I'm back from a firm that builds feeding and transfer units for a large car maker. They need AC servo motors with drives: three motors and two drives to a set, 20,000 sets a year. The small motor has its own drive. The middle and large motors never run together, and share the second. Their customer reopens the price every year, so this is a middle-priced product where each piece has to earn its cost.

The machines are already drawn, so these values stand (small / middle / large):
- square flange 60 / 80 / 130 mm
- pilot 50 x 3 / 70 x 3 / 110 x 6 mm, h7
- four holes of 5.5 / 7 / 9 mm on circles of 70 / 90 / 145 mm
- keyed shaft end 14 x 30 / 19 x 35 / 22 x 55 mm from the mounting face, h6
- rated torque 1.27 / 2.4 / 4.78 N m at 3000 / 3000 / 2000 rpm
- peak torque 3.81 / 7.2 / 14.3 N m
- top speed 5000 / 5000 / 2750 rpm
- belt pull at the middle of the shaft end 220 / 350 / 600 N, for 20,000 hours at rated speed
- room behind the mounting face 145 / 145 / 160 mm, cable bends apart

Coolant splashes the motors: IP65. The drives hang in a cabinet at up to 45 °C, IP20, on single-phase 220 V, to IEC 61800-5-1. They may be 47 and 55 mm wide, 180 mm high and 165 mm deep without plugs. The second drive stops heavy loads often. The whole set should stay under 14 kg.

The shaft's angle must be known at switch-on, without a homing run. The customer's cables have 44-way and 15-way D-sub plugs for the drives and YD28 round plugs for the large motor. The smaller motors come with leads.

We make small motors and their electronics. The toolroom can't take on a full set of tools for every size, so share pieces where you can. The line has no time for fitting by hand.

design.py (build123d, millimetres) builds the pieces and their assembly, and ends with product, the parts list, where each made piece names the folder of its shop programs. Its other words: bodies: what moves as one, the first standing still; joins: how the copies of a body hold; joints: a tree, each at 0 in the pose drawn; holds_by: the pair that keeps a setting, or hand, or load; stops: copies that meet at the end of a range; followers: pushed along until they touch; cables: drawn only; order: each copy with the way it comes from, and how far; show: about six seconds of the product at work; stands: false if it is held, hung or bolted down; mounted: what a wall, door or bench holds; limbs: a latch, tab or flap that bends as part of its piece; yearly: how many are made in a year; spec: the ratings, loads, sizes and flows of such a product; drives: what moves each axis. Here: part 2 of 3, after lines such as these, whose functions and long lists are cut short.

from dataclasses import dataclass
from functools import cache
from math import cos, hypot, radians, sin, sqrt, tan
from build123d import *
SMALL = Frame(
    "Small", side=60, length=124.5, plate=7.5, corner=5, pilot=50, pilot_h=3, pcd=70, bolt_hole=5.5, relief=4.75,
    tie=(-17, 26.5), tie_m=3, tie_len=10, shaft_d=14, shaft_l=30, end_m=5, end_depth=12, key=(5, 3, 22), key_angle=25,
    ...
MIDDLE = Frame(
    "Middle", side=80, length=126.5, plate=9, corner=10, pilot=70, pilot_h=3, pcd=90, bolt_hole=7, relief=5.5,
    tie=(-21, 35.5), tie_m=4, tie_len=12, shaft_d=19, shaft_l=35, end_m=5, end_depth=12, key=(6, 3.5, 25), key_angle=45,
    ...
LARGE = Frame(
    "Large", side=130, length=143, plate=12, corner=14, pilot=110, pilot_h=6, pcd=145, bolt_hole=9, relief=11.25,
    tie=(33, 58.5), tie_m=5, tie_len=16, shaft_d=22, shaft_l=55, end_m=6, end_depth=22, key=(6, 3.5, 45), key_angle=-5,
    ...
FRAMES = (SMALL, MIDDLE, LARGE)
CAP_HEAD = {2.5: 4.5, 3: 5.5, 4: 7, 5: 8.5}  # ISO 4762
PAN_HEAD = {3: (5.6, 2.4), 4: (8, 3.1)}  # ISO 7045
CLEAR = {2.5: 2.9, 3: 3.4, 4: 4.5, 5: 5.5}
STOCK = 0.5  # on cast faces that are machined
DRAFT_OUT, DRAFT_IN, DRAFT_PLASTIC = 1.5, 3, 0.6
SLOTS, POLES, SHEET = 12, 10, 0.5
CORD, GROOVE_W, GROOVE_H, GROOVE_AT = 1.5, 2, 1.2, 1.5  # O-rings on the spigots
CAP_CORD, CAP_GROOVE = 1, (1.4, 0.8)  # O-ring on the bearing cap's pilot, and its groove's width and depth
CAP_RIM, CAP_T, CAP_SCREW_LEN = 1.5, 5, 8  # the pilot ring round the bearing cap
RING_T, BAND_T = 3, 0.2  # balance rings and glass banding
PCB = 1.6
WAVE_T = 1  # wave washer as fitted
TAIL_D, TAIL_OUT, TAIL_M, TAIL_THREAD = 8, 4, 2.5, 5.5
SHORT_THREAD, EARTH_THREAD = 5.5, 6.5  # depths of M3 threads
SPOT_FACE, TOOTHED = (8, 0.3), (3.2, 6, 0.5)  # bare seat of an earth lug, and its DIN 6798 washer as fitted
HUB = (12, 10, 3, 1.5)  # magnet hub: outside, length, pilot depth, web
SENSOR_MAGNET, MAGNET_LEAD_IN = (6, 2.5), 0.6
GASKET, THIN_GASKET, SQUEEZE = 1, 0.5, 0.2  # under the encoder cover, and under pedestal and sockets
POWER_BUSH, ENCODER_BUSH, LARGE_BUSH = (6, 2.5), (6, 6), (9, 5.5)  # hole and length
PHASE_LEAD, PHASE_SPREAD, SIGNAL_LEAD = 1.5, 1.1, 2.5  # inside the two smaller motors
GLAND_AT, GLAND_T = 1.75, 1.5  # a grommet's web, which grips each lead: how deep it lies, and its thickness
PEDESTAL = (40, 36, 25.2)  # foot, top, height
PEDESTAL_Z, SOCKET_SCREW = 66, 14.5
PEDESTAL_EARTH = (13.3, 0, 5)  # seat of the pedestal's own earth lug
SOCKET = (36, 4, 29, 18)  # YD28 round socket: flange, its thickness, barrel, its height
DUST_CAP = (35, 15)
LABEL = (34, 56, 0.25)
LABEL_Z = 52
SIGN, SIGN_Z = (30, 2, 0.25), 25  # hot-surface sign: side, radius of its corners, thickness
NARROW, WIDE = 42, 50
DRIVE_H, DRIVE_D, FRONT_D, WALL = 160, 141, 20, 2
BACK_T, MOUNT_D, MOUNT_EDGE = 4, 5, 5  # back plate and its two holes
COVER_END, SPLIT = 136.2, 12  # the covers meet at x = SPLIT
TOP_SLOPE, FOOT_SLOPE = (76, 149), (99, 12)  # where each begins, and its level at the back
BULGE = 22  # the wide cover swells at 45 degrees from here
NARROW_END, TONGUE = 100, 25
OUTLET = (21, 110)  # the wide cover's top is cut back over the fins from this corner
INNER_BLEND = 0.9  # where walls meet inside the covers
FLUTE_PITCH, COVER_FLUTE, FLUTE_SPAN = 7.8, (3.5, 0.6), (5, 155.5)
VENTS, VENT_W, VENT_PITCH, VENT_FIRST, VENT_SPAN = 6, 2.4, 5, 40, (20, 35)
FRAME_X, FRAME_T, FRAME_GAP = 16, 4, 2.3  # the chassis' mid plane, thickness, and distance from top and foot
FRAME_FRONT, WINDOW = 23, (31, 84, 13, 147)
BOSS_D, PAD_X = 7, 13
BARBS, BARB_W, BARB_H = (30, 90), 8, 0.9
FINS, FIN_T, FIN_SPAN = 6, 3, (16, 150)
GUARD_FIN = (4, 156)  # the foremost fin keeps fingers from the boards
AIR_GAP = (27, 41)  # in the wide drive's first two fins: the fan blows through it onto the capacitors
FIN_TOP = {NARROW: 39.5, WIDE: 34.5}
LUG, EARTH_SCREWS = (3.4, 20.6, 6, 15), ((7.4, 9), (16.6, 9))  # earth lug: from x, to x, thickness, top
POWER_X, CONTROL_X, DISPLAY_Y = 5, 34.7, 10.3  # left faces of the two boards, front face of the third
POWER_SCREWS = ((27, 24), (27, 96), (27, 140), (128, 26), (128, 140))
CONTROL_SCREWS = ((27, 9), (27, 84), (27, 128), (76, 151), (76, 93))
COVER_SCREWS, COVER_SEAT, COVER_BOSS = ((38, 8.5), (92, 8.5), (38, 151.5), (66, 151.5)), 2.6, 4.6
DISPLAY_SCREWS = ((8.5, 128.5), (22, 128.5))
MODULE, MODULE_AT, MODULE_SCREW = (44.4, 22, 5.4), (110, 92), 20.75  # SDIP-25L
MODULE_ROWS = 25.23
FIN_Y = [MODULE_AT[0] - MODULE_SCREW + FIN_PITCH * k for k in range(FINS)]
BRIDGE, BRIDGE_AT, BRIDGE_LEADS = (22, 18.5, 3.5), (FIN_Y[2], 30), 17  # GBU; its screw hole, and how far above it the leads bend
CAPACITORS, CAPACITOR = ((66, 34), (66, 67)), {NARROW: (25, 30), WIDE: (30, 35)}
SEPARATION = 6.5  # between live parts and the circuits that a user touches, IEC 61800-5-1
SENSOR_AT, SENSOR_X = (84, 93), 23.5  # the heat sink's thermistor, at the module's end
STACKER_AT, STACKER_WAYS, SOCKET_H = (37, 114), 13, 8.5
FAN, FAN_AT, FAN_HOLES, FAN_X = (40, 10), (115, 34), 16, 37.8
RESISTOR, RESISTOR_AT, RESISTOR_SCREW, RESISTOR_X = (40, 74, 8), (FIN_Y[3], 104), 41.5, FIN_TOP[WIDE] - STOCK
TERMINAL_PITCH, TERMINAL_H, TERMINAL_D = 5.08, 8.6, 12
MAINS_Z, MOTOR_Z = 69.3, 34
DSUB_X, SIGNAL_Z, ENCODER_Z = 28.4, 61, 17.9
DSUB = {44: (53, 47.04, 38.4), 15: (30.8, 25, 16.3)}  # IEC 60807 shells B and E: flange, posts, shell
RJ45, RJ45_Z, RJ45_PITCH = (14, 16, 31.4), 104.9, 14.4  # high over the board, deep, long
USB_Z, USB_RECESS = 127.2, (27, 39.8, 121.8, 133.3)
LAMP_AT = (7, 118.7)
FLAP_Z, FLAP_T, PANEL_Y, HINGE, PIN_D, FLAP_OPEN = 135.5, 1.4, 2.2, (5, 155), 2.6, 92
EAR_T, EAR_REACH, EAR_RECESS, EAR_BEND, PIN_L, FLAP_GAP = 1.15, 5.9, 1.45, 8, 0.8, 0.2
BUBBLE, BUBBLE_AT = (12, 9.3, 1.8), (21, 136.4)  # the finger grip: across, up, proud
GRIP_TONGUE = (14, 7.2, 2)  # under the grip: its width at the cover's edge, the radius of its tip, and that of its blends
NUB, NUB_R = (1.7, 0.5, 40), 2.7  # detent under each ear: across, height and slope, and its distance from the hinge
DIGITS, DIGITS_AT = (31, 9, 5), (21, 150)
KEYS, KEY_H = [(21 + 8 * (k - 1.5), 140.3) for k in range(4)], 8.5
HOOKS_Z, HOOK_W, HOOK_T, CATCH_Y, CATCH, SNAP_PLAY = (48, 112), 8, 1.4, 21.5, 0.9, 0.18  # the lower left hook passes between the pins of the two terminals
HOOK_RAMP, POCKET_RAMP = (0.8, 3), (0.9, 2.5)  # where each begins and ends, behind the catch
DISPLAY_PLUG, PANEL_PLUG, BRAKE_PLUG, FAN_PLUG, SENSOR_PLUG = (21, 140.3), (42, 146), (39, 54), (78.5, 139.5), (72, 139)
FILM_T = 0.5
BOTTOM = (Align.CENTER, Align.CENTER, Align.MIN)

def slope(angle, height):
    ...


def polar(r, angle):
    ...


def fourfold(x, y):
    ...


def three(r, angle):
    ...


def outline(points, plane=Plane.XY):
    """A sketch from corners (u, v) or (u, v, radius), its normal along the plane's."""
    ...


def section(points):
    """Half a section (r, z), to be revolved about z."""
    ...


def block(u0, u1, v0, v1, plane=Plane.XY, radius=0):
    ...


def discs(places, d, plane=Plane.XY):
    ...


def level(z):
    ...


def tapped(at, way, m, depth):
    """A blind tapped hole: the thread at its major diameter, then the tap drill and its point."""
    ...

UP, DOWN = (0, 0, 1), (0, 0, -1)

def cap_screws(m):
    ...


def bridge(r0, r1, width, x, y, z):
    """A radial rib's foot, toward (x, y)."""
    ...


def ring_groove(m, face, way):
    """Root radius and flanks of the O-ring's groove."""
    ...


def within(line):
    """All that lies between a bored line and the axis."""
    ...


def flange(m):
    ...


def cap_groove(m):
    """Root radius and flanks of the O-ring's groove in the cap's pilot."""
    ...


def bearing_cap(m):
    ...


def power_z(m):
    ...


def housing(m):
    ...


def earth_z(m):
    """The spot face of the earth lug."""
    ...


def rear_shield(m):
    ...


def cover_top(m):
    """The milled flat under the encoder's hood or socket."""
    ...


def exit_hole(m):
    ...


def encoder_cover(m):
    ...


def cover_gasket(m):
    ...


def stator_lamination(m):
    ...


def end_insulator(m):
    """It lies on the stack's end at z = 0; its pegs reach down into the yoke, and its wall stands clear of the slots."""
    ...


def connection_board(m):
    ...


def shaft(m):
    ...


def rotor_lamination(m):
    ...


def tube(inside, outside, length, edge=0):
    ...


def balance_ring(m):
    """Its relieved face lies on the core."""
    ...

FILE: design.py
@cache
def make_encoder_plug():
    """A keyed housing of three by three ways."""
    with BuildPart() as part:
        extrude(block(-7, 7, 0, 14, Plane.XZ, 1), -24)
        extrude(block(-2, 2, 14, 16, Plane.XZ.offset(-12)), -10)
        extrude(discs([(x, 7 + z) for x in (-4.2, 0, 4.2) for z in (-4.2, 0, 4.2)], 3, Plane.XZ.offset(-24)), 10, mode=Mode.SUBTRACT)
    return part.part


@cache
def lead_bush(hole, wall):
    with BuildPart() as part:
        revolve(section([(hole / 2 - 0.6, -wall), (hole / 2 + 0.15, -wall), (hole / 2 + 0.15, 0), (hole / 2 + 1, 0), (hole / 2 + 1, 0.8), (hole / 2 - 0.6, 0.8, 0.5)]), Axis.Z)
    return part.part


def grommet(size, places, lead):
    """A bush that a web shuts, drawn with its holes stretched over the leads."""
    web = level(-GLAND_AT - GLAND_T / 2)
    with BuildPart() as part:
        add(lead_bush(*size))
        extrude(discs([(0, 0)], size[0], web), GLAND_T)
        extrude(discs(places, lead, web), GLAND_T, mode=Mode.SUBTRACT)
    return part.part


@cache
def make_power_grommet():
    return grommet(POWER_BUSH, fourfold(PHASE_SPREAD, PHASE_SPREAD), PHASE_LEAD)


@cache
def make_encoder_grommet():
    return grommet(ENCODER_BUSH, [(0, 0)], SIGNAL_LEAD)


def pedestal_plan(side, z):
    """The room in the pedestal, clear of the columns in its corners."""
    half, column = side / 2 - 3, SOCKET_SCREW - 3.5 - slope(1.5, z)
    return [(*p, 1.5) for corner in zip(fourfold(half, column), fourfold(column, column), fourfold(column, half)) for p in corner]


def pedestal_room(side, z):
    return outline(pedestal_plan(side, z), level(z))


@cache
def pedestal_casting():
    foot, top, h = PEDESTAL
    with BuildPart() as casting:
        loft([block(-a / 2, a / 2, -a / 2, a / 2, level(z), 2).face() for a, z in ((foot, 0), (top, h))], ruled=True)
        loft([pedestal_room(foot, 0).face(), pedestal_room(top, h).face()], ruled=True, mode=Mode.SUBTRACT)
        # boss of the earth screw
        extrude(block(10, top / 2 - 0.3, -3.5, 3.5, level(h), 1), PEDESTAL_EARTH[2] - SPOT_FACE[1] - h, taper=DRAFT_OUT)
    return casting.part


@cache
def make_pedestal():
    with BuildPart() as part:
        add(pedestal_casting())
        extrude(discs(fourfold(SOCKET_SCREW, SOCKET_SCREW), CLEAR[3]), PEDESTAL[2], mode=Mode.SUBTRACT)
        with BuildSketch(Plane(PEDESTAL_EARTH)):
            SlotCenterToCenter(SPOT_FACE[0], TOOTHED[1], rotation=90)
        extrude(amount=-PEDESTAL_EARTH[2], mode=Mode.SUBTRACT)
        add(tapped(PEDESTAL_EARTH, UP, 3, EARTH_THREAD), mode=Mode.SUBTRACT)
    return part.part


def square_gasket(side, opening):
    with BuildPart() as part:
        with BuildSketch():
            RectangleRounded(side, side, 2)
            add([opening, discs(fourfold(SOCKET_SCREW, SOCKET_SCREW), CLEAR[3])], mode=Mode.SUBTRACT)
        extrude(amount=THIN_GASKET)
    return part.part


@cache
def make_pedestal_gasket():
    return square_gasket(PEDESTAL[0], pedestal_room(PEDESTAL[0], 0))


@cache
def make_socket_gasket():
    return square_gasket(SOCKET[0], discs([(0, 0)], exit_hole(LARGE)))


@cache
def round_socket(pins):
    side, t, d, h = SOCKET
    places = fourfold(4, 4) if pins == 4 else [polar(8.5, 36 * k) for k in range(10)] + [polar(4, 72 * k) for k in range(5)]
    with BuildPart() as part:
        extrude(block(-side / 2, side / 2, -side / 2, side / 2, radius=2), t)
        Cylinder(d / 2, t + h, align=BOTTOM)
        extrude(discs([(0, 0)], d - 4, level(t + 3)), h, mode=Mode.SUBTRACT)
        extrude(block(-1, 1, d / 2 - 3.2, d / 2 - 1, level(t + 3)), h - 4)
        extrude(discs(places, 2.5 if pins == 4 else 1.2, level(t + 3)), h - 7)
        extrude(discs([(0, 0)], 19), -3)
        extrude(discs(fourfold(SOCKET_SCREW, SOCKET_SCREW), CLEAR[3]), t, mode=Mode.SUBTRACT)
    return part.part


@cache
def make_dust_cap():
    """With its pull tab, and the tether that runs down to the socket's flange."""
    (d, h), (side, t, barrel, high) = DUST_CAP, SOCKET
    top = t + high + 2
    with BuildPart() as part:
        extrude(discs([(0, 0)], d, level(top)), -h)
        extrude(block(-d / 2 - 10, 0, -5, 5, level(top), 4), -1.3)
        with BuildSketch(Plane.XZ) as tether:
            with BuildLine():
                outer = Spline((d / 2 - 1, top), (d / 2 + 6, top - 2), (d / 2 + 8.5, top - 13), (d / 2 + 6, t - 1.5), (side / 2, t - 3))
                inner = Spline((d / 2 - 1, top - 1.3), (d / 2 + 5, top - 3), (d / 2 + 7.2, top - 13), (d / 2 + 5, t - 0.6), (side / 2, t - 1.7))
                Line(outer @ 0, inner @ 0)
                Line(outer @ 1, inner @ 1)
            make_face()
        extrude(tether.sketch, 2.5, both=True)
        extrude(discs([(0, 0)], barrel - 0.8, level(top - 2)), -h, mode=Mode.SUBTRACT)
    return part.part


@cache
def make_rating_label():
    w, l, t = LABEL
    with BuildPart() as part:
        extrude(block(-w / 2, w / 2, -l / 2, l / 2, radius=2), t)
    return part.part


@cache
def make_hot_surface_sign():
    """A triangle that points away from the shaft."""
    side, corner, t = SIGN
    with BuildPart() as part:
        extrude(outline([(*p, corner) for p in three(side / sqrt(3), 90)]), t)
    return part.part


# ---------------------------------------------------------------- standard parts


@cache
def cap_screw(m, length):
    with BuildPart() as part:
        Cylinder(CAP_HEAD[m] / 2, m, align=BOTTOM)
        chamfer(part.edges().sort_by(Axis.Z)[-1], m / 10)
        extrude(discs([(0, 0)], m), -length)
        with BuildSketch(level(m)):
            RegularPolygon(0.4 * m, 6, major_radius=False)
        extrude(amount=-0.55 * m, mode=Mode.SUBTRACT)
    return part.part


@cache
def pan_screw(m, length):
    d, h = PAN_HEAD[m]
    with BuildPart() as part:
        Cylinder(d / 2, h, align=BOTTOM)
        fillet(part.edges().sort_by(Axis.Z)[-1], h / 2)
        extrude(discs([(0, 0)], m), -length)
        with BuildSketch(level(h)):
            Rectangle(m, m / 4)
            Rectangle(m / 4, m)
        extrude(amount=-0.6 * h, mode=Mode.SUBTRACT)
    return part.part


def race(bearing):
    """Where a bearing's inner ring ends."""
    _, bore, outside, _ = bearing
    return bore + 0.32 * (outside - bore)


def inner_ring(bearing):
    return tube(bearing[1], race(bearing), bearing[3])


def outer_ring(bearing):
    return tube(race(bearing) + 0.1, bearing[2], bearing[3])


def wave_washer(m):
    return tube(m.rear[2] - 6, m.rear[2] - 0.4, WAVE_T)


@cache
def circlip(seat, other, t):
    """It grips at the diameter seat, and narrows toward its two eyes."""
    shift = (other - seat) / 8
    with BuildPart() as part:
        with BuildSketch():
            for d, y in sorted(((seat, 0), (other - 2 * shift, -shift)), reverse=True):
                with Locations((0, y)):
                    Circle(d / 2, mode=Mode.ADD if d >= seat and d >= other - 2 * shift else Mode.SUBTRACT)
            eyes = [polar(seat / 2 + (1.7 if other > seat else -2.4), 90 + way * 330 / seat) for way in (1, -1)]
            add(discs(eyes, 3.3 if other > seat else 4.6))
            add(discs(eyes, 1.6), mode=Mode.SUBTRACT)
            Rectangle(2.4, seat, align=(Align.CENTER, Align.MIN), mode=Mode.SUBTRACT)
        extrude(amount=t)
    return part.part


@cache
def o_ring(bore, cord=CORD):
    with BuildPart() as part:
        Torus((bore + cord) / 2, cord / 2)
    return part.part


def cap_ring_sizes(m):
    return m.front[2] - 2 * CAP_CORD, CAP_CORD


@cache
def dowel(d, length):
    with BuildPart() as part:
        Cylinder(d / 2, length, align=BOTTOM)
        chamfer(part.edges().filter_by(GeomType.CIRCLE), d / 10)
    return part.part


@cache
def oil_seal(m):
    r0, r1, w = m.front[1] / 2, m.seal[0] / 2, m.seal[1]
    with BuildPart() as part:
        revolve(section([(r1, 0.4), (r1 - 0.4, 0), (r1 - 1.5, 0), (r1 - 1.8, 0.6), (r0 + 2.6, 0.6), (r0 + 2, 0), (r0 + 0.3, 0), (r0 + 1, 1.8), (r0, w - 1.5), (r0, w - 1),
                         (r0 + 0.8, w - 0.4), (r0 + 2.2, w - 0.4), (r0 + 2.2, 2), (r1 - 1.5, 2), (r1 - 1.5, w), (r1, w)]), Axis.Z)
    return part.part


LUG_T = 0.5


@cache
def make_earth_lug():
    with BuildPart() as part:
        with BuildSketch():
            Circle(2.8)
            Rectangle(2.6, 7, align=(Align.CENTER, Align.MIN))
            Circle(1.6, mode=Mode.SUBTRACT)
        extrude(amount=LUG_T)
        extrude(block(-1.3, 1.3, 4, 7), 2.4)
    return part.part


@cache
def make_sensor_magnet():
    with BuildPart() as part:
        Cylinder(SENSOR_MAGNET[0] / 2, SENSOR_MAGNET[1], align=BOTTOM)
    return part.part


# ---------------------------------------------------------------- drives: heat sink chassis

LEFT, RIGHT, BACK = (-1, 0, 0), (1, 0, 0), (0, 1, 0)


def across(x):
    """Parallel to a drive's side: u to the back, v up."""
    return Plane.YZ.offset(x)


def facing(y):
    """Parallel to a drive's front: u across, v up, its normal toward the viewer."""
    return Plane.XZ.offset(-y)


def blocks(rectangles, plane, radius=0):
    return Sketch([block(*r, plane, radius).face() for r in rectangles])


def module_screws():
    return [(MODULE_AT[0] + way * MODULE_SCREW, MODULE_AT[1]) for way in (-1, 1)]


def resistor_screws():
    return [(RESISTOR_AT[0], RESISTOR_AT[1] + way * RESISTOR_SCREW) for way in (-1, 1)]


def fan_pegs():
    return [(FAN_AT[0] + y, FAN_AT[1] + z) for y, z in fourfold(FAN_HOLES, FAN_HOLES)]


def pads():
    """The raised seats of the module and the bridge, which end over 3 mm short of their leads: from y, to y, from z, to z."""
    (y, z), (u, v) = MODULE_AT, BRIDGE_AT
    return [(y - 24, y + 24, z - 9, z + 9), (u - 12, u + 12, v - 7.5, v + 9.5)]


def resistor_seat():
    """Where the wide drive's fin tips are milled flat for the braking resistor."""
    (y, z), half = RESISTOR_AT, RESISTOR[0] / 2 + 0.5
    return y - half, y + half, z - RESISTOR_SCREW - 5.5, z + RESISTOR_SCREW + 5.5


def fins(width):
    spans = []
    for k, y in enumerate(FIN_Y):
        low, high = FIN_SPAN if k else GUARD_FIN
        parts = [(low, AIR_GAP[0]), (AIR_GAP[1], high)] if width == WIDE and k < 2 else [(low, high)]
        spans += [(y - FIN_T / 2, y + FIN_T / 2, *part) for part in parts]
    return spans


def mounting_holes(width):
    return [(MOUNT_EDGE, DRIVE_H - MOUNT_EDGE), (width - MOUNT_EDGE, MOUNT_EDGE)]


def frame_plan():
    rear = DRIVE_D - BACK_T + 0.5
    rise = (rear - FOOT_SLOPE[0]) * FOOT_SLOPE[1] / (COVER_END - FOOT_SLOPE[0])
    return [(FRAME_FRONT, FRAME_GAP), (FOOT_SLOPE[0] - 1, FRAME_GAP), (rear, FRAME_GAP + rise + 0.4), (rear, DRIVE_H - FRAME_GAP), (FRAME_FRONT, DRIVE_H - FRAME_GAP)]


def window_plan():
    (y0, y1, z0, z1), (y, z) = WINDOW, CONTROL_SCREWS[-1]
    return [(y0, z0, 3), (y1, z0, 3), (y1, z - 4.5, 2), (y - 4.5, z - 4.5, 4), (y - 4.5, z + 4.5, 4), (y1, z + 4.5, 2), (y1, z1, 3), (y0, z1, 3)]


@cache
def chassis_casting(width):
    left, right, plate, mid = FRAME_X - FRAME_T / 2, FRAME_X + FRAME_T / 2, DRIVE_D - BACK_T, across(FRAME_X)
    x0, x1, lug_t, lug_top = LUG
    with BuildPart() as casting:
        for way in (1, -1):
            extrude(outline(frame_plan(), mid), way * FRAME_T / 2, taper=2)
            extrude(outline(window_plan(), mid), way * FRAME_T / 2, taper=-DRAFT_IN, mode=Mode.SUBTRACT)
        # the earth lug on its arm
        arm = outline([(-1, FRAME_GAP), (FRAME_FRONT + 3, FRAME_GAP), (FRAME_FRONT + 3, FRAME_GAP + 2.8), (lug_t, FRAME_GAP + 2.8, 1), (lug_t, lug_top), (-1, lug_top)], mid)
        for x in (x0, x1):
            extrude(arm, x - FRAME_X, taper=1)
        split(bisect_by=facing(0), keep=Keep.BOTTOM)
        # back plate
        extrude(block(0, width, 0, DRIVE_H, facing(plate), 2), -BACK_T, taper=DRAFT_OUT)
        extrude(outline([(2, plate), (FRAME_X, plate - 0.6), (width - 2, plate)]), DRIVE_H)
        # fins, with the bosses of the module's and the bridge's screws
        extrude(blocks(fins(width), across(right), 1.2), FIN_TOP[width] - right, taper=DRAFT_OUT)
        extrude(discs([*module_screws(), BRIDGE_AT], BOSS_D - 0.5, across(right)), 5, taper=DRAFT_IN)
        extrude(blocks(pads(), across(left), 2), PAD_X - STOCK - left, taper=DRAFT_IN)
        extrude(discs(POWER_SCREWS, BOSS_D, across(left)), POWER_X + PCB - left, taper=2)
        extrude(discs(COVER_SCREWS, BOSS_D, across(left)), COVER_BOSS - left, taper=2)
        extrude(discs(CONTROL_SCREWS, BOSS_D, across(right)), CONTROL_X - right, taper=DRAFT_OUT)
        extrude(discs([SENSOR_AT], BOSS_D, across(right)), SENSOR_X - right, taper=DRAFT_IN)
        # barbs for the right cover
        for y in BARBS:
            for z, way in ((FRAME_GAP, -1), (DRIVE_H - FRAME_GAP, 1)):
                barb = [(FRAME_X, z - way), (FRAME_X, z + way * BARB_H), (FRAME_X + 0.4, z + way * (BARB_H - 0.05)), (right, z - way * 0.1), (right, z - way)]
                extrude(outline(barb, facing(y - BARB_W / 2)), -BARB_W)
        if width == WIDE:
            extrude(discs(resistor_screws(), BOSS_D, across(right)), FIN_TOP[width] - right, taper=DRAFT_OUT)
            extrude(discs(fan_pegs(), BOSS_D - 0.5, across(right)), FAN_X - right, taper=DRAFT_OUT)
            extrude(discs(fan_pegs(), 3.1, across(FAN_X)), 3, taper=DRAFT_IN)
    return casting.part


def chassis_threads(width):
    """Each blind M3 thread: its mouth, its way and its depth."""
    return [*(((PAD_X, y, z), RIGHT, SHORT_THREAD) for y, z in (*module_screws(), BRIDGE_AT)),
            *(((POWER_X + PCB, y, z), RIGHT, SHORT_THREAD) for y, z in POWER_SCREWS),
            *(((COVER_BOSS, y, z), RIGHT, SHORT_THREAD) for y, z in COVER_SCREWS),
            *(((CONTROL_X, y, z), LEFT, SHORT_THREAD) for y, z in CONTROL_SCREWS), ((SENSOR_X, *SENSOR_AT), LEFT, EARTH_THREAD),
            *(((RESISTOR_X, y, z), LEFT, SHORT_THREAD) for y, z in resistor_screws() if width == WIDE)]


@cache
def chassis(width):
    with BuildPart() as part:
        add(chassis_casting(width))
        extrude(blocks(pads(), across(PAD_X)), -1, mode=Mode.SUBTRACT)
        if width == WIDE:
            extrude(block(*resistor_seat(), across(RESISTOR_X), 3), 1, mode=Mode.SUBTRACT)
        add([tapped(mouth, way, 3, depth) for mouth, way, depth in chassis_threads(width)], mode=Mode.SUBTRACT)
        extrude(discs(EARTH_SCREWS, 4, facing(0)), -LUG[2], mode=Mode.SUBTRACT)
        extrude(discs(mounting_holes(width), MOUNT_D, facing(DRIVE_D)), BACK_T + 1, mode=Mode.SUBTRACT)
    return part.part


def make_narrow_heat_sink():
    return chassis(NARROW)


def make_wide_heat_sink():
    return chassis(WIDE)


def film_outline():
    (_, _, z0, z1), y0, y1 = pads()[0], WINDOW[1] - 0.2, COVER_END - 1
    notch = pads()[0][0] - 0.5
    return [(y0, 16, 2), (y1, 16, 2), (y1, z0 - 0.5, 2), (notch, z0 - 0.5, 2), (notch, z1 + 0.5, 2), (y1, z1 + 0.5, 2), (y1, 148, 2), (y0, 148, 2)]


def film_window():
    y0, y1, z0, z1 = pads()[1]
    return [(y, z, 2) for y, z in ((y0 - 0.5, z0 - 0.5), (y1 + 0.5, z0 - 0.5), (y1 + 0.5, z1 + 0.5), (y0 - 0.5, z1 + 0.5))]


@cache
def make_insulating_sheet():
    """Between the power board and the heat sink."""
    with BuildPart() as part:
        extrude(outline(film_outline()), FILM_T)
        extrude(outline(film_window()), FILM_T, mode=Mode.SUBTRACT)
        extrude(discs(POWER_SCREWS[3:], BOSS_D + 0.6), FILM_T, mode=Mode.SUBTRACT)
    return part.part


# ---------------------------------------------------------------- drives: covers, front and display cover


def flutes(first, last, low=lambda y: FLUTE_SPAN[0], high=lambda y: FLUTE_SPAN[1]):
    places = [first + FLUTE_PITCH * k for k in range(int((last - first) / FLUTE_PITCH) + 1)]
    return [(y - COVER_FLUTE[0] / 2, y + COVER_FLUTE[0] / 2, low(y), high(y)) for y in places]


def hook_pockets(x, way):
    """In the cover on the side x; their floors rise with the hooks' ramps, clear of the first flute."""
    floor = WALL - CATCH
    section = [(WALL, CATCH_Y), (floor, CATCH_Y), (floor, CATCH_Y + POCKET_RAMP[0]), (WALL, CATCH_Y + POCKET_RAMP[1])]
    with BuildPart() as pockets:
        for z in HOOKS_Z:
            extrude(outline([(x + way * u, y) for u, y in section], level(z)), HOOK_W / 2 + 0.5, both=True)
    return pockets.part


def right_cover_plan(width, inset=0, past=0):
    """A right cover from the side; with an inset, the room in it."""
    top, (y, z) = DRIVE_H - inset, FOOT_SLOPE
    if width == NARROW:
        return [(FRONT_D - past, inset), (COVER_END + past, inset), (COVER_END + past, top), (FRONT_D - past, top)]
    rise = z / (COVER_END - y)
    return [(FRONT_D - past, inset), (y - inset * rise / 2, inset), (COVER_END + past, z + past * rise + inset * hypot(1, rise)), (COVER_END + past, top), (FRONT_D - past, top)]


def right_cover_section(width, inset=0, past=0):
    """The same from above."""
    knee = BULGE + inset * (sqrt(2) - 1)
    swell = [(NARROW - inset, knee), (width - inset, knee + width - NARROW)] if width == WIDE else []
    return [(SPLIT - past, FRONT_D - past), (NARROW - inset, FRONT_D - past), *swell, (width - inset, COVER_END + past), (SPLIT - past, COVER_END + past)]


def grille():
    """Two rings of slots round a hub, and a hole toward each of the fan's corners."""
    with BuildSketch(across(WIDE)) as sketch:
        with Locations(FAN_AT):
            for radius, mode in ((19.5, Mode.ADD), (16.2, Mode.SUBTRACT), (14.4, Mode.ADD), (11, Mode.SUBTRACT)):
                Circle(radius, mode=mode)
            for angle in (45, 135):
                Rectangle(2 * FAN[0], 2, rotation=angle, mode=Mode.SUBTRACT)
        with Locations(*fan_pegs()):
            SlotOverall(3.4, 2.6, rotation=90)
    return sketch.sketch


def right_cover_room(width, past=2):
    with BuildPart() as room:
        extrude(outline(right_cover_plan(width, WALL, past), across(SPLIT)), width - SPLIT, taper=DRAFT_PLASTIC)
        extrude(outline(right_cover_section(width, WALL, past - 1)), DRIVE_H, mode=Mode.INTERSECT)
    return room.part


@cache
def right_cover(width):
    vents = [(*VENT_SPAN, y - VENT_W / 2, y + VENT_W / 2) for y in (VENT_FIRST + VENT_PITCH * k for k in range(VENTS))]
    windows = [(FRAME_X - SNAP_PLAY, FRAME_X + 4, y - BARB_W / 2 - 0.3, y + BARB_W / 2 + 0.3) for y in BARBS]
    with BuildPart() as part:
        extrude(outline(right_cover_plan(width), across(SPLIT)), width - SPLIT)
        extrude(outline(right_cover_section(width)), DRIVE_H, mode=Mode.INTERSECT)
        add(right_cover_room(width), mode=Mode.SUBTRACT)
        for z, way in ((0, 1), (DRIVE_H, -1)):
            extrude(blocks(vents, level(z), 0.8), 3 * way, mode=Mode.SUBTRACT)
            extrude(blocks(windows, level(z)), 3 * way, mode=Mode.SUBTRACT)
        add(hook_pockets(NARROW, -1), mode=Mode.SUBTRACT)
        if width == WIDE:
            extrude(block(OUTLET[0], width - WALL, OUTLET[1], DRIVE_D, level(DRIVE_H), 1.5), -3, mode=Mode.SUBTRACT)
            extrude(grille(), -WALL, mode=Mode.SUBTRACT)
            grooves = flutes(33.5, 129, low=lambda y: FAN_AT[1] + 23 if y > FAN_AT[0] - 23 else FLUTE_SPAN[0])
        else:
            # the fins lie open behind the cover, under a tongue of its top wall
            extrude(block(SPLIT, width, NARROW_END, DRIVE_D), DRIVE_H - WALL - 1, mode=Mode.SUBTRACT)
            extrude(block(TONGUE, width, NARROW_END, DRIVE_D), DRIVE_H, mode=Mode.SUBTRACT)
            grooves = flutes(25, 96)
        extrude(blocks(grooves, across(width), 1), -COVER_FLUTE[1], taper=20, mode=Mode.SUBTRACT)
    return part.part


def make_narrow_cover():
    return right_cover(NARROW)


def make_wide_cover():
    return right_cover(WIDE)


def left_cover_plan(inset=0, past=0):
    (y, z), top = TOP_SLOPE, DRIVE_H - inset
    fall = (DRIVE_H - z) / (COVER_END - y)
    return [(FRONT_D - past, inset), (COVER_END + past, inset), (COVER_END + past, z - past * fall - inset * hypot(1, fall)), (y - inset * fall / 2, top), (FRONT_D - past, top)]


def hollow(sketch, depth, draft):
    """The room in a moulding, blended round its floor."""
    with BuildPart() as room:
        extrude(sketch, depth, taper=draft)
        fillet(room.faces().sort_by(Axis((0, 0, 0), sketch.face().normal_at() * depth))[-1].edges(), INNER_BLEND)
    return room.part


@cache
def make_left_cover():
    with BuildPart() as part:
        extrude(outline(left_cover_plan(), across(SPLIT)), -SPLIT, taper=DRAFT_PLASTIC)
        add(hollow(outline(left_cover_plan(WALL, 2), across(SPLIT)), WALL - SPLIT, DRAFT_PLASTIC), mode=Mode.SUBTRACT)
        extrude(discs(COVER_SCREWS, 9.4, across(WALL)), COVER_BOSS - WALL, taper=2)
        extrude(discs(COVER_SCREWS, 6.4, across(0)), COVER_SEAT, taper=2, mode=Mode.SUBTRACT)
        extrude(discs(COVER_SCREWS, CLEAR[3], across(0)), COVER_BOSS, mode=Mode.SUBTRACT)
        add(hook_pockets(0, 1), mode=Mode.SUBTRACT)
        extrude(blocks(flutes(35, 130, lambda y: 16, lambda y: 143), across(0), 1), COVER_FLUTE[1], taper=20, mode=Mode.SUBTRACT)
    return part.part


def terminal_length(ways):
    return (ways + 2) * TERMINAL_PITCH

def front_windows():
    """From x, to x, from z, to z."""
    board, top = POWER_X + PCB, SIGNAL_Z + DSUB[44][0] / 2 + 1
    return [(board - 0.3, board + TERMINAL_H + 0.3, MOTOR_Z - terminal_length(3) / 2 - 0.3, MAINS_Z + terminal_length(6) / 2 + 0.3),
            (LUG[0] - 0.3, LUG[1] + 0.3, FRAME_GAP - 0.1, LUG[3] + 0.3),
            (DSUB_X - 6.6, CONTROL_X + 0.3, FRAME_GAP - 0.1, top),
            (CONTROL_X - RJ45[0] - 0.3, CONTROL_X + 0.3, top, RJ45_Z + RJ45[2] / 2 + 0.3),
            (CONTROL_X - 4.2, CONTROL_X + 0.3, USB_Z - 4.15, USB_Z + 4.15)]


def front_room():
    """The room in the front, seen from behind: narrower at the hooks and round the hinge."""
    left, shoulder, top = [(WALL, WALL)], 148, DRIVE_H - 3.3
    for z in HOOKS_Z:
        z0, z1, x = z - HOOK_W / 2 - 0.5, z + HOOK_W / 2 + 0.5, WALL + HOOK_T + 0.1
        left += [(WALL, z0), (x, z0), (x, z1), (WALL, z1)]
    left += [(WALL, shoulder), (WALL + 1.3, shoulder), (WALL + 1.3, top)]
    return left + [(NARROW - x, z) for x, z in left[::-1]]


def hook_plan():
    """A left hook from above; the right ones mirror it."""
    out, inner = WALL + 0.1, WALL + 0.1 + HOOK_T
    crest, tip = (CATCH_Y + y for y in HOOK_RAMP)
    return [(out, FRONT_D), (out, CATCH_Y + SNAP_PLAY), (out - CATCH, CATCH_Y + SNAP_PLAY), (out - CATCH, crest), (out + 0.3, tip), (inner - 0.1, tip), (inner, FRONT_D)]


def ear_recess():
    """Room in the front's sides for the display cover's ears."""
    hy, hz = HINGE
    return [(0, hz - EAR_REACH), (hy + EAR_REACH, hz - EAR_REACH, EAR_REACH), (hy + EAR_REACH, DRIVE_H), (0, DRIVE_H)]


def grip_tongue(gap=0):
    """Its flanks run at 45 degrees into a round tip."""
    x, (width, tip, blend), edge = BUBBLE_AT[0], GRIP_TONGUE, FLAP_Z - gap
    half = width / 2 + gap * (sqrt(2) - 1)
    right = [(half, edge, blend - gap), (half + blend, edge), (half + blend, edge + 1)]
    return outline([(x, edge - half, tip + gap), *((x + u, *rest) for u, *rest in right), *((x - u, *rest) for u, *rest in right[::-1])], facing(0))


def detents():
    """Where the front's nub lies under an ear: with the display cover shut, and open."""
    return [(HINGE[0] + y, HINGE[1] + z) for y, z in (polar(NUB_R, way * FLAP_OPEN / 2) for way in (-1, 1))]


def detent_grooves(x, way):
    """In the ear on the side x; they run out at its tip, the way the mould draws."""
    (d, height, ramp), wall, play = NUB, x + way * EAR_RECESS, 0.03
    floor, narrow = wall - way * (height + play), d / 2 - slope(90 - ramp, height)
    with BuildPart() as grooves:
        for y, z in detents():
            extrude(outline([(wall, z - d / 2 - play), (floor, z - narrow), (floor, z + narrow), (wall, z + d / 2 + play)], facing(y - 0.7)), y - 0.7 - 2 * HINGE[0])
    return grooves.part


@cache
def make_front():
    (hy, hz), (bx, bz), half, step = HINGE, BUBBLE_AT, GRIP_TONGUE[0] / 2, FLAP_Z - 1.7
    with BuildPart() as part:
        extrude(block(0, NARROW, 0, DRIVE_H, facing(FRONT_D)), FRONT_D, taper=0.5)
        add(hollow(outline(front_room(), facing(FRONT_D)), FRONT_D - WALL, 0.5), mode=Mode.SUBTRACT)
        # the key panel, set back under the display cover
        extrude(outline([(1, step), (bx - half, step), (bx - half, bz - half), (bx + half, bz - half), (bx + half, step),
                         (NARROW - 1, step), (NARROW - 1, DRIVE_H - 1), (1, DRIVE_H - 1)], facing(WALL)), -PANEL_Y)
        lip = hz + hy - FLAP_T - 0.25
        extrude(outline([(0, FLAP_Z - 0.2), (PANEL_Y, FLAP_Z - 0.2), (PANEL_Y, lip, hy - PANEL_Y), (2 * hy + 0.4, lip + 0.1), (2 * hy + 0.4, DRIVE_H), (0, DRIVE_H)], across(0)),
                NARROW, mode=Mode.SUBTRACT)
        extrude(grip_tongue(FLAP_GAP), -FLAP_T, mode=Mode.SUBTRACT)
        for x, way in ((0, 1), (NARROW, -1)):
            extrude(outline(ear_recess(), across(x)), way * EAR_RECESS, mode=Mode.SUBTRACT)
            root, tip = x + way * EAR_RECESS, x + way * (EAR_RECESS - PIN_L)
            extrude(discs([HINGE], PIN_D, across(root)), -way * PIN_L)
            with Locations(Plane((root, *detents()[0]), z_dir=(-way, 0, 0))):
                Cone(NUB[0] / 2, NUB[0] / 2 - slope(90 - NUB[2], NUB[1]), NUB[1], align=BOTTOM)
            # the pin's front is a ramp for the ear
            extrude(outline([(root - way * 0.2, hy - PIN_D / 2 - 0.1), (tip, hy - 0.2), (tip, hy - PIN_D / 2 - 0.1)], level(hz)), PIN_D, both=True, mode=Mode.SUBTRACT)
            for z in HOOKS_Z:
                extrude(outline([(x + way * u, y) for u, y in hook_plan()], level(z - HOOK_W / 2)), HOOK_W)
        extrude(block(*USB_RECESS, facing(0), 0.5), -0.8, mode=Mode.SUBTRACT)
        for window in front_windows():
            extrude(block(*window, facing(0)), -WALL - INNER_BLEND, mode=Mode.SUBTRACT)
        extrude(discs([LAMP_AT], 3.3, facing(0)), -WALL, mode=Mode.SUBTRACT)
        # window, key holes and bosses of the display board
        (x, z), (w, h, _) = DIGITS_AT, DIGITS
        extrude(block(x - w / 2, x + w / 2, z - h / 2, z + h / 2, facing(PANEL_Y)), -WALL, mode=Mode.SUBTRACT)
        extrude(discs(KEYS, 4, facing(PANEL_Y)), -WALL, mode=Mode.SUBTRACT)
        extrude(discs(DISPLAY_SCREWS, 4.8, facing(WALL)), WALL - DISPLAY_Y, taper=DRAFT_PLASTIC)
        extrude(discs(DISPLAY_SCREWS, 1.8, facing(DISPLAY_Y)), DISPLAY_Y - WALL - 1.5, taper=0.5, mode=Mode.SUBTRACT)
    return part.part


def bubble(inset):
    """The barrel whose cap is the oval finger grip."""
    (x, z), (width, height, proud) = BUBBLE_AT, BUBBLE
    along, around = ((d**2 / 4 + proud**2) / (2 * proud) for d in (width, height))
    middle = Plane((x, around - proud, z))
    with BuildPart() as part:
        with BuildSketch(middle):
            with Locations((0, around - along)):
                Circle(along - inset)
            Rectangle(width + 2, around, align=(Align.CENTER, Align.MIN), mode=Mode.INTERSECT)
        revolve(axis=Axis(middle.origin, middle.x_dir))
    return part.part


@cache
def make_display_cover():
    (hy, hz), edge, top = HINGE, FLAP_GAP, DRIVE_H - FLAP_GAP
    ear = [(FLAP_T, hz - 4.9), (hy + 3.4, hz - 1.5, 3), (hy + 3.4, top, 2), (FLAP_T, top)]
    with BuildPart() as part:
        extrude(block(edge, NARROW - edge, FLAP_Z, top, facing(0)), -FLAP_T)
        extrude(grip_tongue(), -FLAP_T)
        add(split(bubble(0), facing(0), mode=Mode.PRIVATE))
        add(bubble(FLAP_T + 0.1), mode=Mode.SUBTRACT)
        for x, way in ((edge, 1), (NARROW - edge, -1)):
            extrude(outline(ear, across(x)), way * EAR_T)
            extrude(outline([(x + way * EAR_T, FLAP_T), (x + way * EAR_T, 2 * hy), (x + way * (EAR_T - 0.1), 2 * hy)], level(hz - 6)), 12, mode=Mode.SUBTRACT)
            extrude(discs([HINGE], PIN_D + 0.25, across(x)), way * EAR_T, mode=Mode.SUBTRACT)
            add(detent_grooves(x - way * edge, way), mode=Mode.SUBTRACT)
    return part.part


# ---------------------------------------------------------------- drives: boards

ACCESS_D = 7.5  # for the module's and the bridge's screws
DSUB_LOCK_Y, RJ45_TABS = 11.3, (8, 14.6)  # board locks of the D-subs, shield tabs of the RJ45
REAR_ACCESS = [(y, MODULE_AT[1] + way * ACCESS_D / 2, r) for y, way, r in ((134, -1, 1), (127, -1, 3), (127, 1, 3), (134, 1, 1))]
POWER_OUTLINE = [(2.5, 17, 1), (134, 17, 1), *REAR_ACCESS, (134, 145, 1), (22.5, 145, 1), (22.5, 122, 1), (7, 122, 1), (7, 93, 1), (2.5, 93, 1)]
CAN_ROOM = CAPACITOR[WIDE][0] / 2 + SEPARATION  # the capacitors' cans are live
CUT_Y, CUT_Z = CAPACITORS[1][0] - CAN_ROOM, CAPACITORS[1][1] + CAN_ROOM
CONTROL_OUTLINE = [(2.5, 2.6), (CUT_Y, 2.6), (CUT_Y, CUT_Z), (82, CUT_Z), (82, 156), (22, 156), (22, 133.3), (2.5, 133.3)]
DISPLAY_OUTLINE = [(4, 124), (28, 124), (28, 134.6), (38, 134.6), (38, 156), (4, 156)]


def heavy_leads():
    """Size and places of the power board's larger lead holes."""
    def row(y, z, count, pitch):
        return [(y + pitch * (k - (count - 1) / 2), z) for k in range(count)]

    terminals = [(TERMINAL_Y + 10, v) for ways, z in ((6, MAINS_Z), (3, MOTOR_Z)) for v, _ in row(z, 0, ways, TERMINAL_PITCH)]
    module = [(MODULE_AT[0] + way * u, MODULE_AT[1] - MODULE_ROWS / 2) for way in (1, -1) for u in (6.5, 11.2, 15.9, 20.6)] + [(MODULE_AT[0], MODULE_AT[1] - MODULE_ROWS / 2)]
    return [(2, [p for y, z in CAPACITORS for p in row(y, z, 2, 10)]), (1.7, row(*BRAKE_PLUG, 2, 7.92)), (1.6, row(BRIDGE_AT[0], BRIDGE_AT[1] + BRIDGE_LEADS, 4, TERMINAL_PITCH)),
            (1.5, module), (1.4, terminals)]


def bare_board(points, screws, screw_d):
    with BuildPart() as part:
        extrude(outline([p if len(p) == 3 else (*p, 1) for p in points]), PCB)
        extrude(discs(screws, screw_d), PCB, mode=Mode.SUBTRACT)
    return part.part


@cache
def make_power_board():
    with BuildPart() as part:
        add(bare_board(POWER_OUTLINE, POWER_SCREWS, 3.2))
        for d, places in ((ACCESS_D, [module_screws()[0], BRIDGE_AT]), *heavy_leads()):
            extrude(discs(places, d), PCB, mode=Mode.SUBTRACT)
    return part.part


@cache
def make_control_board():
    """Its parts face left, so its x runs against the drive's y."""
    locks = [(DSUB_LOCK_Y, z + way * DSUB[ways][1] / 2) for ways, z in ((44, SIGNAL_Z), (15, ENCODER_Z)) for way in (1, -1)]
    with BuildPart() as part:
        add(bare_board([(-y, z) for y, z in CONTROL_OUTLINE], [(-y, z) for y, z in (*CONTROL_SCREWS, *locks)], 3.2))
        extrude(discs([(-RJ45_TABS[0], RJ45_Z + way * RJ45_TABS[1]) for way in (1, -1)], 1.6), PCB, mode=Mode.SUBTRACT)
    return part.part


@cache
def make_display_board():
    return bare_board(DISPLAY_OUTLINE, DISPLAY_SCREWS, 2.7)


# ---------------------------------------------------------------- drives: bought parts


@cache
def make_inverter_module():
    (length, w, t), (y, z), board = MODULE, MODULE_AT, POWER_X + PCB
    with BuildPart() as part:
        extrude(block(y - length / 2, y + length / 2, z - w / 2, z + w / 2, across(PAD_X)), -t)
        extrude(discs(module_screws(), 3.2, across(PAD_X)), -t, mode=Mode.SUBTRACT)
        for way, count in ((1, 16), (-1, 9)):
            row = z + way * MODULE_ROWS / 2
            lead = [(board, row - way * 0.25), (board, row + way * 0.25), (PAD_X - 2.5, row + way * 0.25), (PAD_X - 2.5, z + way * 10), (PAD_X - 3, z + way * 10), (PAD_X - 3, row - way * 0.25)]
            extrude(Sketch([outline(lead, facing(y + 2 * MODULE_SCREW * (k / (count - 1) - 0.5))).face() for k in range(count)]), 0.5, both=True)
    return part.part


@cache
def make_rectifier():
    (length, h, t), (y, z), board = BRIDGE, BRIDGE_AT, POWER_X + PCB
    bend = z + BRIDGE_LEADS
    lead = [(board, bend - 0.25), (board, bend + 0.25), (PAD_X - 2, bend + 0.25), (PAD_X - 2, z + 10), (PAD_X - 2.5, z + 10), (PAD_X - 2.5, bend - 0.25)]
    with BuildPart() as part:
        extrude(block(y - length / 2, y + length / 2, z - 6, z - 6 + h, across(PAD_X), 1), -t)
        extrude(discs([BRIDGE_AT], 3.4, across(PAD_X)), -t, mode=Mode.SUBTRACT)
        extrude(Sketch([outline(lead, facing(y + TERMINAL_PITCH * (k - 1.5))).face() for k in range(4)]), 0.6, both=True)
    return part.part


@cache
def capacitor(width):
    d, h = CAPACITOR[width]
    with BuildPart() as part:
        Cylinder(d / 2, h, align=BOTTOM)
        fillet(part.edges().sort_by(Axis.Z)[-1], 1)
        extrude(discs([(0, 0)], d - 6, level(h)), -0.4, mode=Mode.SUBTRACT)
    return part.part


def stacker_pins():
    return [(STACKER_AT[0] + 2.54 * (j - 0.5), STACKER_AT[1] + 2.54 * (k - (STACKER_WAYS - 1) / 2)) for k in range(STACKER_WAYS) for j in (0, 1)]


def stacker_strip(x):
    (y, z), half = STACKER_AT, 1.27 * STACKER_WAYS
    return block(y - 2.54, y + 2.54, z - half, z + half, across(x))


@cache
def make_stacking_header():
    board, mouth = POWER_X + PCB, CONTROL_X - SOCKET_H
    with BuildPart() as part:
        extrude(stacker_strip(board), 2.5)
        extrude(stacker_strip(mouth - 0.5), -2.5)
        extrude(blocks([(y - 0.32, y + 0.32, z - 0.32, z + 0.32) for y, z in stacker_pins()], across(board)), mouth + 5.5 - board)
    return part.part


@cache
def make_stacking_socket():
    with BuildPart() as part:
        extrude(stacker_strip(CONTROL_X), -SOCKET_H)
        extrude(blocks([(y - 0.45, y + 0.45, z - 0.45, z + 0.45) for y, z in stacker_pins()], across(CONTROL_X - SOCKET_H)), 6.5, mode=Mode.SUBTRACT)
    return part.part


TERMINAL_Y = -0.3


def terminal_nuts(ways, z):
    return [(POWER_X + PCB + TERMINAL_H / 2, z + way * (ways + 1) * TERMINAL_PITCH / 2) for way in (1, -1)]


@cache
def terminal_block(ways, z):
    """A shrouded pin header with screw flanges."""
    x0, half, mouth = POWER_X + PCB, ways * TERMINAL_PITCH / 2, facing(TERMINAL_Y)
    pins = [(x0 + TERMINAL_H / 2 - 0.4, z + TERMINAL_PITCH * (k - (ways - 1) / 2)) for k in range(ways)]
    with BuildPart() as part:
        extrude(block(x0, x0 + TERMINAL_H, z - terminal_length(ways) / 2, z + terminal_length(ways) / 2, mouth), -TERMINAL_D)
        extrude(block(x0 + 3, x0 + TERMINAL_H - 1, z - half, z + half, mouth), -8.5, mode=Mode.SUBTRACT)
        extrude(discs([(x - 0.5, v) for x, v in pins], 4.8, mouth), -8.5, mode=Mode.SUBTRACT)
        extrude(blocks([(x - 0.5, x + 0.5, v - 0.5, v + 0.5) for x, v in pins], facing(TERMINAL_Y + 1)), -8)
        extrude(discs(terminal_nuts(ways, z), 4, mouth), -5, mode=Mode.SUBTRACT)
    return part.part


def d_shape(length, width, z, y):
    """The outline of a D-sub's shell, its long side toward the drive's left."""
    short = length / 2 - slope(10, width)
    return outline([(DSUB_X - width / 2, z - length / 2, 2), (DSUB_X + width / 2, z - short, 2), (DSUB_X + width / 2, z + short, 2), (DSUB_X - width / 2, z + length / 2, 2)], facing(y))


@cache
def dsub_shell(ways, z):
    flange, posts, shell = DSUB[ways]
    places = [(DSUB_X, z + way * posts / 2) for way in (1, -1)]
    with BuildPart() as part:
        extrude(block(DSUB_X - 6.25, DSUB_X + 6.25, z - flange / 2, z + flange / 2, facing(0.4), 1), 0.8)
        extrude(d_shape(shell + 1, 8.9, z, 0), 1.4)
        extrude(d_shape(shell, 7.9, z, 0), 6)
        extrude(d_shape(shell - 0.8, 7.1, z, 0.4), 7, mode=Mode.SUBTRACT)
        with BuildSketch(facing(0)):
            with Locations(*places):
                RegularPolygon(2.4, 6, major_radius=False)
        extrude(amount=5.2)
        extrude(discs(places, 2.4, facing(-5.2)), -4, mode=Mode.SUBTRACT)
    return part.part


@cache
def dsub_insert(ways, z):
    flange, _, shell = DSUB[ways]
    row = (ways + 1) // 3
    holes = [(DSUB_X + 1.98 * (j - 1), z + 2.29 * (k - (row - 1) / 2 + (0.25, -0.25, 0.25 if ways % 3 == 0 else 0.75)[j])) for j in range(3) for k in range(row if j < 2 else ways - 2 * row)]
    with BuildPart() as part:
        extrude(block(DSUB_X - 6.25, CONTROL_X, z - flange / 2, z + flange / 2, facing(0.4)), -3)
        extrude(block(DSUB_X - 4, CONTROL_X, z - flange / 2, z + flange / 2, facing(0.4)), -15)
        extrude(d_shape(shell - 0.8, 7.1, z, 0.4), 6.5)
        extrude(discs(holes, 1.1, facing(-6.1)), -4, mode=Mode.SUBTRACT)
    return part.part


def rj45_mouths(y):
    """IEC 60603-7 jacks, their latches toward the board."""
    x = CONTROL_X - RJ45[0] + 2.2
    half = [(x, 5.9), (x + 6.9, 5.9), (x + 6.9, 3.1), (x + 8.8, 3.1), (x + 8.8, 2), (x + 10.6, 2)]
    return Sketch([outline([(u, z + v) for u, v in half] + [(u, z - v) for u, v in half[::-1]], facing(y)).face() for z in (RJ45_Z - RJ45_PITCH / 2, RJ45_Z + RJ45_PITCH / 2)])


def rj45_body(inset):
    h, _, length = RJ45
    return block(CONTROL_X - h + inset, CONTROL_X, RJ45_Z - length / 2 + inset, RJ45_Z + length / 2 - inset, facing(inset - 0.6))


@cache
def make_rj45_shield():
    with BuildPart() as part:
        extrude(rj45_body(0), -RJ45[1])
        extrude(rj45_body(0.3), 0.6 - RJ45[1], mode=Mode.SUBTRACT)
        extrude(rj45_mouths(-1), -1, mode=Mode.SUBTRACT)
    return part.part


@cache
def make_rj45_insert():
    with BuildPart() as part:
        extrude(rj45_body(0.3), 0.6 - RJ45[1])
        extrude(rj45_mouths(-1), -13, mode=Mode.SUBTRACT)
    return part.part


@cache
def make_usb_socket():
    """Mini-B."""
    def mouth(inset, y):
        half = [(CONTROL_X - 3.9 + inset, 3.85 - inset), (CONTROL_X - 2.2, 3.85 - inset), (CONTROL_X - 1.4, 3.2 - inset), (CONTROL_X - inset, 3.2 - inset)]
        return outline([(x, USB_Z + v) for x, v in half] + [(x, USB_Z - v) for x, v in half[::-1]], facing(y))

    with BuildPart() as part:
        extrude(mouth(0, 0.5), -9.3)
        extrude(mouth(0.4, 0.5), -6.5, mode=Mode.SUBTRACT)
        extrude(block(CONTROL_X - 2.9, CONTROL_X - 1.8, USB_Z - 2.4, USB_Z + 2.4, facing(1.3)), -6)
    return part.part


@cache
def make_charge_lamp():
    z, board = LAMP_AT[1], POWER_X + PCB
    with BuildPart() as part:
        extrude(discs([LAMP_AT], 3, facing(1)), -4.5)
        fillet(part.edges().sort_by(Axis.Y)[0], 1.2)
        extrude(discs([LAMP_AT], 3.8, facing(5.5)), -1)
        extrude(blocks([(board, board + 0.5, z + v - 0.25, z + v + 0.25) for v in (-1.27, 1.27)], facing(6.5)), -5)
    return part.part


@cache
def make_digits():
    (w, h, t), (x, z) = DIGITS, DIGITS_AT
    with BuildPart() as part:
        extrude(block(x - w / 2, x + w / 2, z - h / 2, z + h / 2, facing(DISPLAY_Y)), t)
        eyes = [(u - 1.3, u + 1.3, v - 1.1, v + 1.1) for u in (x + 6 * (k - 2) for k in range(5)) for v in (z - 1.5, z + 1.5)]
        extrude(blocks([(x + 6 * (k - 2) - 2, x + 6 * (k - 2) + 2, z - 3.3, z + 3.3) for k in range(5)], facing(DISPLAY_Y - t)), -0.2, mode=Mode.SUBTRACT)
        extrude(blocks(eyes, facing(DISPLAY_Y - t)), -0.2)
    return part.part


@cache
def make_key_switch():
    with BuildPart() as part:
        extrude(block(-3, 3, -3, 3), 3.5)
        Cylinder(1.75, KEY_H, align=BOTTOM)
    return part.part


@cache
def tapping_screw():
    """2.2 x 6.5."""
    with BuildPart() as part:
        Cylinder(2.1, 1.8, align=BOTTOM)
        fillet(part.edges().sort_by(Axis.Z)[-1], 0.8)
        revolve(within([(1.1, 0), (1.1, -4.8), (0.25, -6.5)]), Axis.Z)
    return part.part


@cache
def make_fan_frame():
    side, t = FAN
    with BuildPart() as part:
        extrude(block(-side / 2, side / 2, -side / 2, side / 2, radius=3), t)
        extrude(discs([(0, 0)], side - 2), t, mode=Mode.SUBTRACT)
        extrude(discs(fourfold(FAN_HOLES, FAN_HOLES), 3.3), t, mode=Mode.SUBTRACT)
        Cylinder(10, 1.5, align=BOTTOM)
        for x, y in fourfold(1, 1):
            extrude(bridge(9, side / 2, 2, x, y, 0), 1.5)
        Cylinder(4, t - 2.5, align=BOTTOM)
    return part.part


@cache
def make_fan_impeller():
    side, t = FAN
    with BuildPart() as blade:
        extrude(outline([(-4.5, 2.3), (-3.5, 2.3), (4.5, t - 0.8), (3.5, t - 0.8)], across(8)), side / 2 - 10.3)
    with BuildPart() as part:
        extrude(discs([(0, 0)], 20, level(1.8)), t - 2.3)
        with PolarLocations(0, 7):
            add(blade.part)
        extrude(discs([(0, 0)], 8.06, level(1.8)), t - 4.25, mode=Mode.SUBTRACT)
    return part.part


@cache
def make_thermistor():
    """A bead, potted in the barrel of a ring lug."""
    with BuildPart() as part:
        add(make_earth_lug())
        extrude(block(-1.8, 1.8, 4, 12), 3)
    return part.part


RESISTOR_TAB, RESISTOR_NOSE = 1.5, 3


@cache
def make_resistor_case():
    (w, length, t), (y, z) = RESISTOR, RESISTOR_AT
    with BuildPart() as part:
        extrude(block(y - w / 2, y + w / 2, z - RESISTOR_SCREW - 4.5, z + RESISTOR_SCREW + 4.5, across(RESISTOR_X), 2), RESISTOR_TAB)
        extrude(block(y - w / 2, y + w / 2, z - length / 2, z + length / 2, across(RESISTOR_X)), t)
        extrude(blocks([(y + 5 * k - 1, y + 5 * k + 1, z - length / 2, z + length / 2) for k in range(-2, 3)], across(RESISTOR_X + t)), -0.8, mode=Mode.SUBTRACT)
        extrude(discs(resistor_screws(), CLEAR[3], across(RESISTOR_X)), RESISTOR_TAB, mode=Mode.SUBTRACT)
        add(make_resistor_element(), mode=Mode.SUBTRACT)
    return part.part


@cache
def make_resistor_element():
    """The winding in its cement, which stands out of the case where the leads leave."""
    (w, length, t), (y, z) = RESISTOR, RESISTOR_AT
    with BuildPart() as part:
        extrude(block(y - w / 2 + 1.5, y + w / 2 - 1.5, z - length / 2 + 1.5, z + length / 2 - 1.5, across(RESISTOR_X + RESISTOR_TAB)), t - 2 * RESISTOR_TAB)
        extrude(block(y - w / 2 - RESISTOR_NOSE, y, z - length / 2 + 1.5, z - length / 2 + 10.5, across(RESISTOR_X + RESISTOR_TAB)), t - 2 * RESISTOR_TAB)
    return part.part


# ---------------------------------------------------------------- the motors' pieces, frame by frame


def make_small_flange():
    return flange(SMALL)


def make_small_bearing_cap():
    return bearing_cap(SMALL)


def make_small_housing():
    return housing(SMALL)


def make_small_rear_shield():
    return rear_shield(SMALL)


def make_small_encoder_cover():
    return encoder_cover(SMALL)


def make_small_cover_gasket():
    return cover_gasket(SMALL)


def make_small_shaft():
    return shaft(SMALL)


def make_small_stator_lamination():
    return stator_lamination(SMALL)


def make_small_rotor_lamination():
    return rotor_lamination(SMALL)


def make_small_end_insulator():
    return end_insulator(SMALL)


def make_small_connection_board():
    return connection_board(SMALL)


def make_small_balance_ring():
    return balance_ring(SMALL)


def make_middle_flange():
    return flange(MIDDLE)


def make_middle_bearing_cap():
    return bearing_cap(MIDDLE)


def make_middle_housing():
    return housing(MIDDLE)


def make_middle_rear_shield():
    return rear_shield(MIDDLE)


def make_middle_encoder_cover():
    return encoder_cover(MIDDLE)


def make_middle_cover_gasket():
    return cover_gasket(MIDDLE)


def make_middle_shaft():
    return shaft(MIDDLE)


def make_middle_stator_lamination():
    return stator_lamination(MIDDLE)


def make_middle_rotor_lamination():
    return rotor_lamination(MIDDLE)


def make_middle_end_insulator():
    return end_insulator(MIDDLE)


def make_middle_connection_board():
    return connection_board(MIDDLE)


def make_middle_balance_ring():
    return balance_ring(MIDDLE)


def make_large_flange():
    return flange(LARGE)


def make_large_housing():
    return housing(LARGE)


def make_large_rear_shield():
    return rear_shield(LARGE)


def make_large_encoder_cover():
    return encoder_cover(LARGE)


def make_large_cover_gasket():
    return cover_gasket(LARGE)


def make_large_shaft():
    return shaft(LARGE)


def make_large_stator_lamination():
    return stator_lamination(LARGE)


def make_large_rotor_lamination():
    return rotor_lamination(LARGE)


def make_large_end_insulator():
    return end_insulator(LARGE)


def make_large_connection_board():
    return connection_board(LARGE)


def make_large_balance_ring():
    return balance_ring(LARGE)


# ---------------------------------------------------------------- where the units stand

FLIP, ON_GASKET = Rot(0, 180, 0), Pos(0, 0, THIN_GASKET * (1 - SQUEEZE))
STANDS = {SMALL: (-202, -1, 6), MIDDLE: (-119, 1, 3), LARGE: (0, 0, 0)}  # x, y and turn of each mounting face
PLUG_BACK = 45  # how far behind its motor an encoder plug lies


def body(m):
    x, y, angle = STANDS[m]
    return Pos(x, y, m.half) * Rot(0, 0, angle) * Plane((0, 0, 0), x_dir=(-1, 0, 0), z_dir=(0, 1, 0)).location


def rotor(m):
    return body(m) * Rot(0, 0, m.key_angle)


def on_top(m, y, z):
    """Upright on a motor's top, -y toward the shaft."""
    return body(m) * Plane((0, y, z), x_dir=(-1, 0, 0), z_dir=(0, 1, 0)).location


def power_exit(m):
    return on_top(m, m.half, power_z(m))


def encoder_exit(m):
    return on_top(m, cover_top(m), m.exit_z) * Rot(0, 0, 180 if m.cap_r else 0)


def socket_seats():
    """The pedestal's top, and the flat of the large encoder cover."""
    return power_exit(LARGE) * ON_GASKET * Pos(0, 0, PEDESTAL[2]), encoder_exit(LARGE)


def power_socket():
    return socket_seats()[0] * ON_GASKET


def encoder_socket():
    return socket_seats()[1] * ON_GASKET


def plug_place(m):
    return body(m) * Plane((0, -m.half, m.length + PLUG_BACK), x_dir=(-1, 0, 0), z_dir=(0, 1, 0)).location


def label_place(m):
    way = 1 if m.cap_r else -1
    return body(m) * Plane((way * m.half, 0, LABEL_Z), x_dir=(0, 1, 0), z_dir=(way, 0, 0)).location


def teeth(count):
    return [Rot(0, 0, 360 * k / count) for k in range(count)]


def sheets(m):
    return [Pos(0, 0, m.stack_z + SHEET * k) for k in range(m.sheets)]


def core_ends(m):
    return Pos(0, 0, m.stack_z - RING_T), Pos(0, 0, m.stack_end + RING_T) * FLIP


def earth_seats():
    """In the three rear shields, and in the pedestal."""
    return [*(body(m) * Pos(*m.earth, earth_z(m)) * FLIP for m in FRAMES), power_exit(LARGE) * ON_GASKET * Pos(*PEDESTAL_EARTH) * FLIP]


def ring_z(m, face, way):
    return sum(ring_groove(m, face, way)[1:]) / 2


def hub_z(m):
    return m.back + TAIL_OUT - HUB[2]


SMALLER = (SMALL, MIDDLE)
HOOD_SCREW_LEN, PEDESTAL_SCREW_LEN, SOCKET_SCREW_LEN, HUB_SCREW_LEN = 8, 35, 8, 6
DRIVES = {NARROW: Pos(79.5, -11, 0) * Rot(0, 0, -24), WIDE: Pos(143, -47, 0) * Rot(0, 0, -23.5)}
BOTH = list(DRIVES.values())
CONTROL_PLANE = Plane((CONTROL_X + PCB, 0, 0), x_dir=(0, -1, 0), z_dir=LEFT)
FAN_PLACE = DRIVES[WIDE] * across(FAN_X).location * Pos(*FAN_AT)
WASHER_T = 0.8


def from_left(x, places):
    return [drive * across(x).location * Pos(*p) * FLIP for drive in BOTH for p in places]


def from_right(x, places, drives=BOTH):
    return [drive * across(x).location * Pos(*p) for drive in drives for p in places]


def from_front(y, places):
    return [drive * facing(y).location * Pos(*p) for drive in BOTH for p in places]


if __name__ == "__main__":
    assembly = Compound(children=[
        body(SMALL) * make_small_housing(),  # Small housing-1
        body(SMALL) * make_small_flange(),  # Small flange-1
        *[body(SMALL) * Pos(x, y, SMALL.notch_h) * FLIP * cap_screw(SMALL.tie_m, SMALL.tie_len) for x, y in fourfold(*SMALL.tie)],  # Small flange screw, thread lock
        body(SMALL) * make_small_bearing_cap(),  # Small bearing cap-1
        body(SMALL) * Pos(0, 0, sum(cap_groove(SMALL)[1:]) / 2) * o_ring(*cap_ring_sizes(SMALL)),  # Small cap O-ring-1
        *[body(SMALL) * Pos(x, y, SMALL.cap_m - SMALL.pilot_h) * FLIP * cap_screw(SMALL.cap_m, CAP_SCREW_LEN) for x, y in cap_screws(SMALL)],  # Small cap screw, thread lock
        body(SMALL) * Pos(0, 0, SMALL.seal_z) * oil_seal(SMALL),  # Small oil seal-1
        body(SMALL) * Pos(0, 0, SMALL.front_z) * outer_ring(SMALL.front),  # Small front bearing outer-1
        rotor(SMALL) * Pos(0, 0, SMALL.front_z) * inner_ring(SMALL.front),  # Small front bearing inner-1
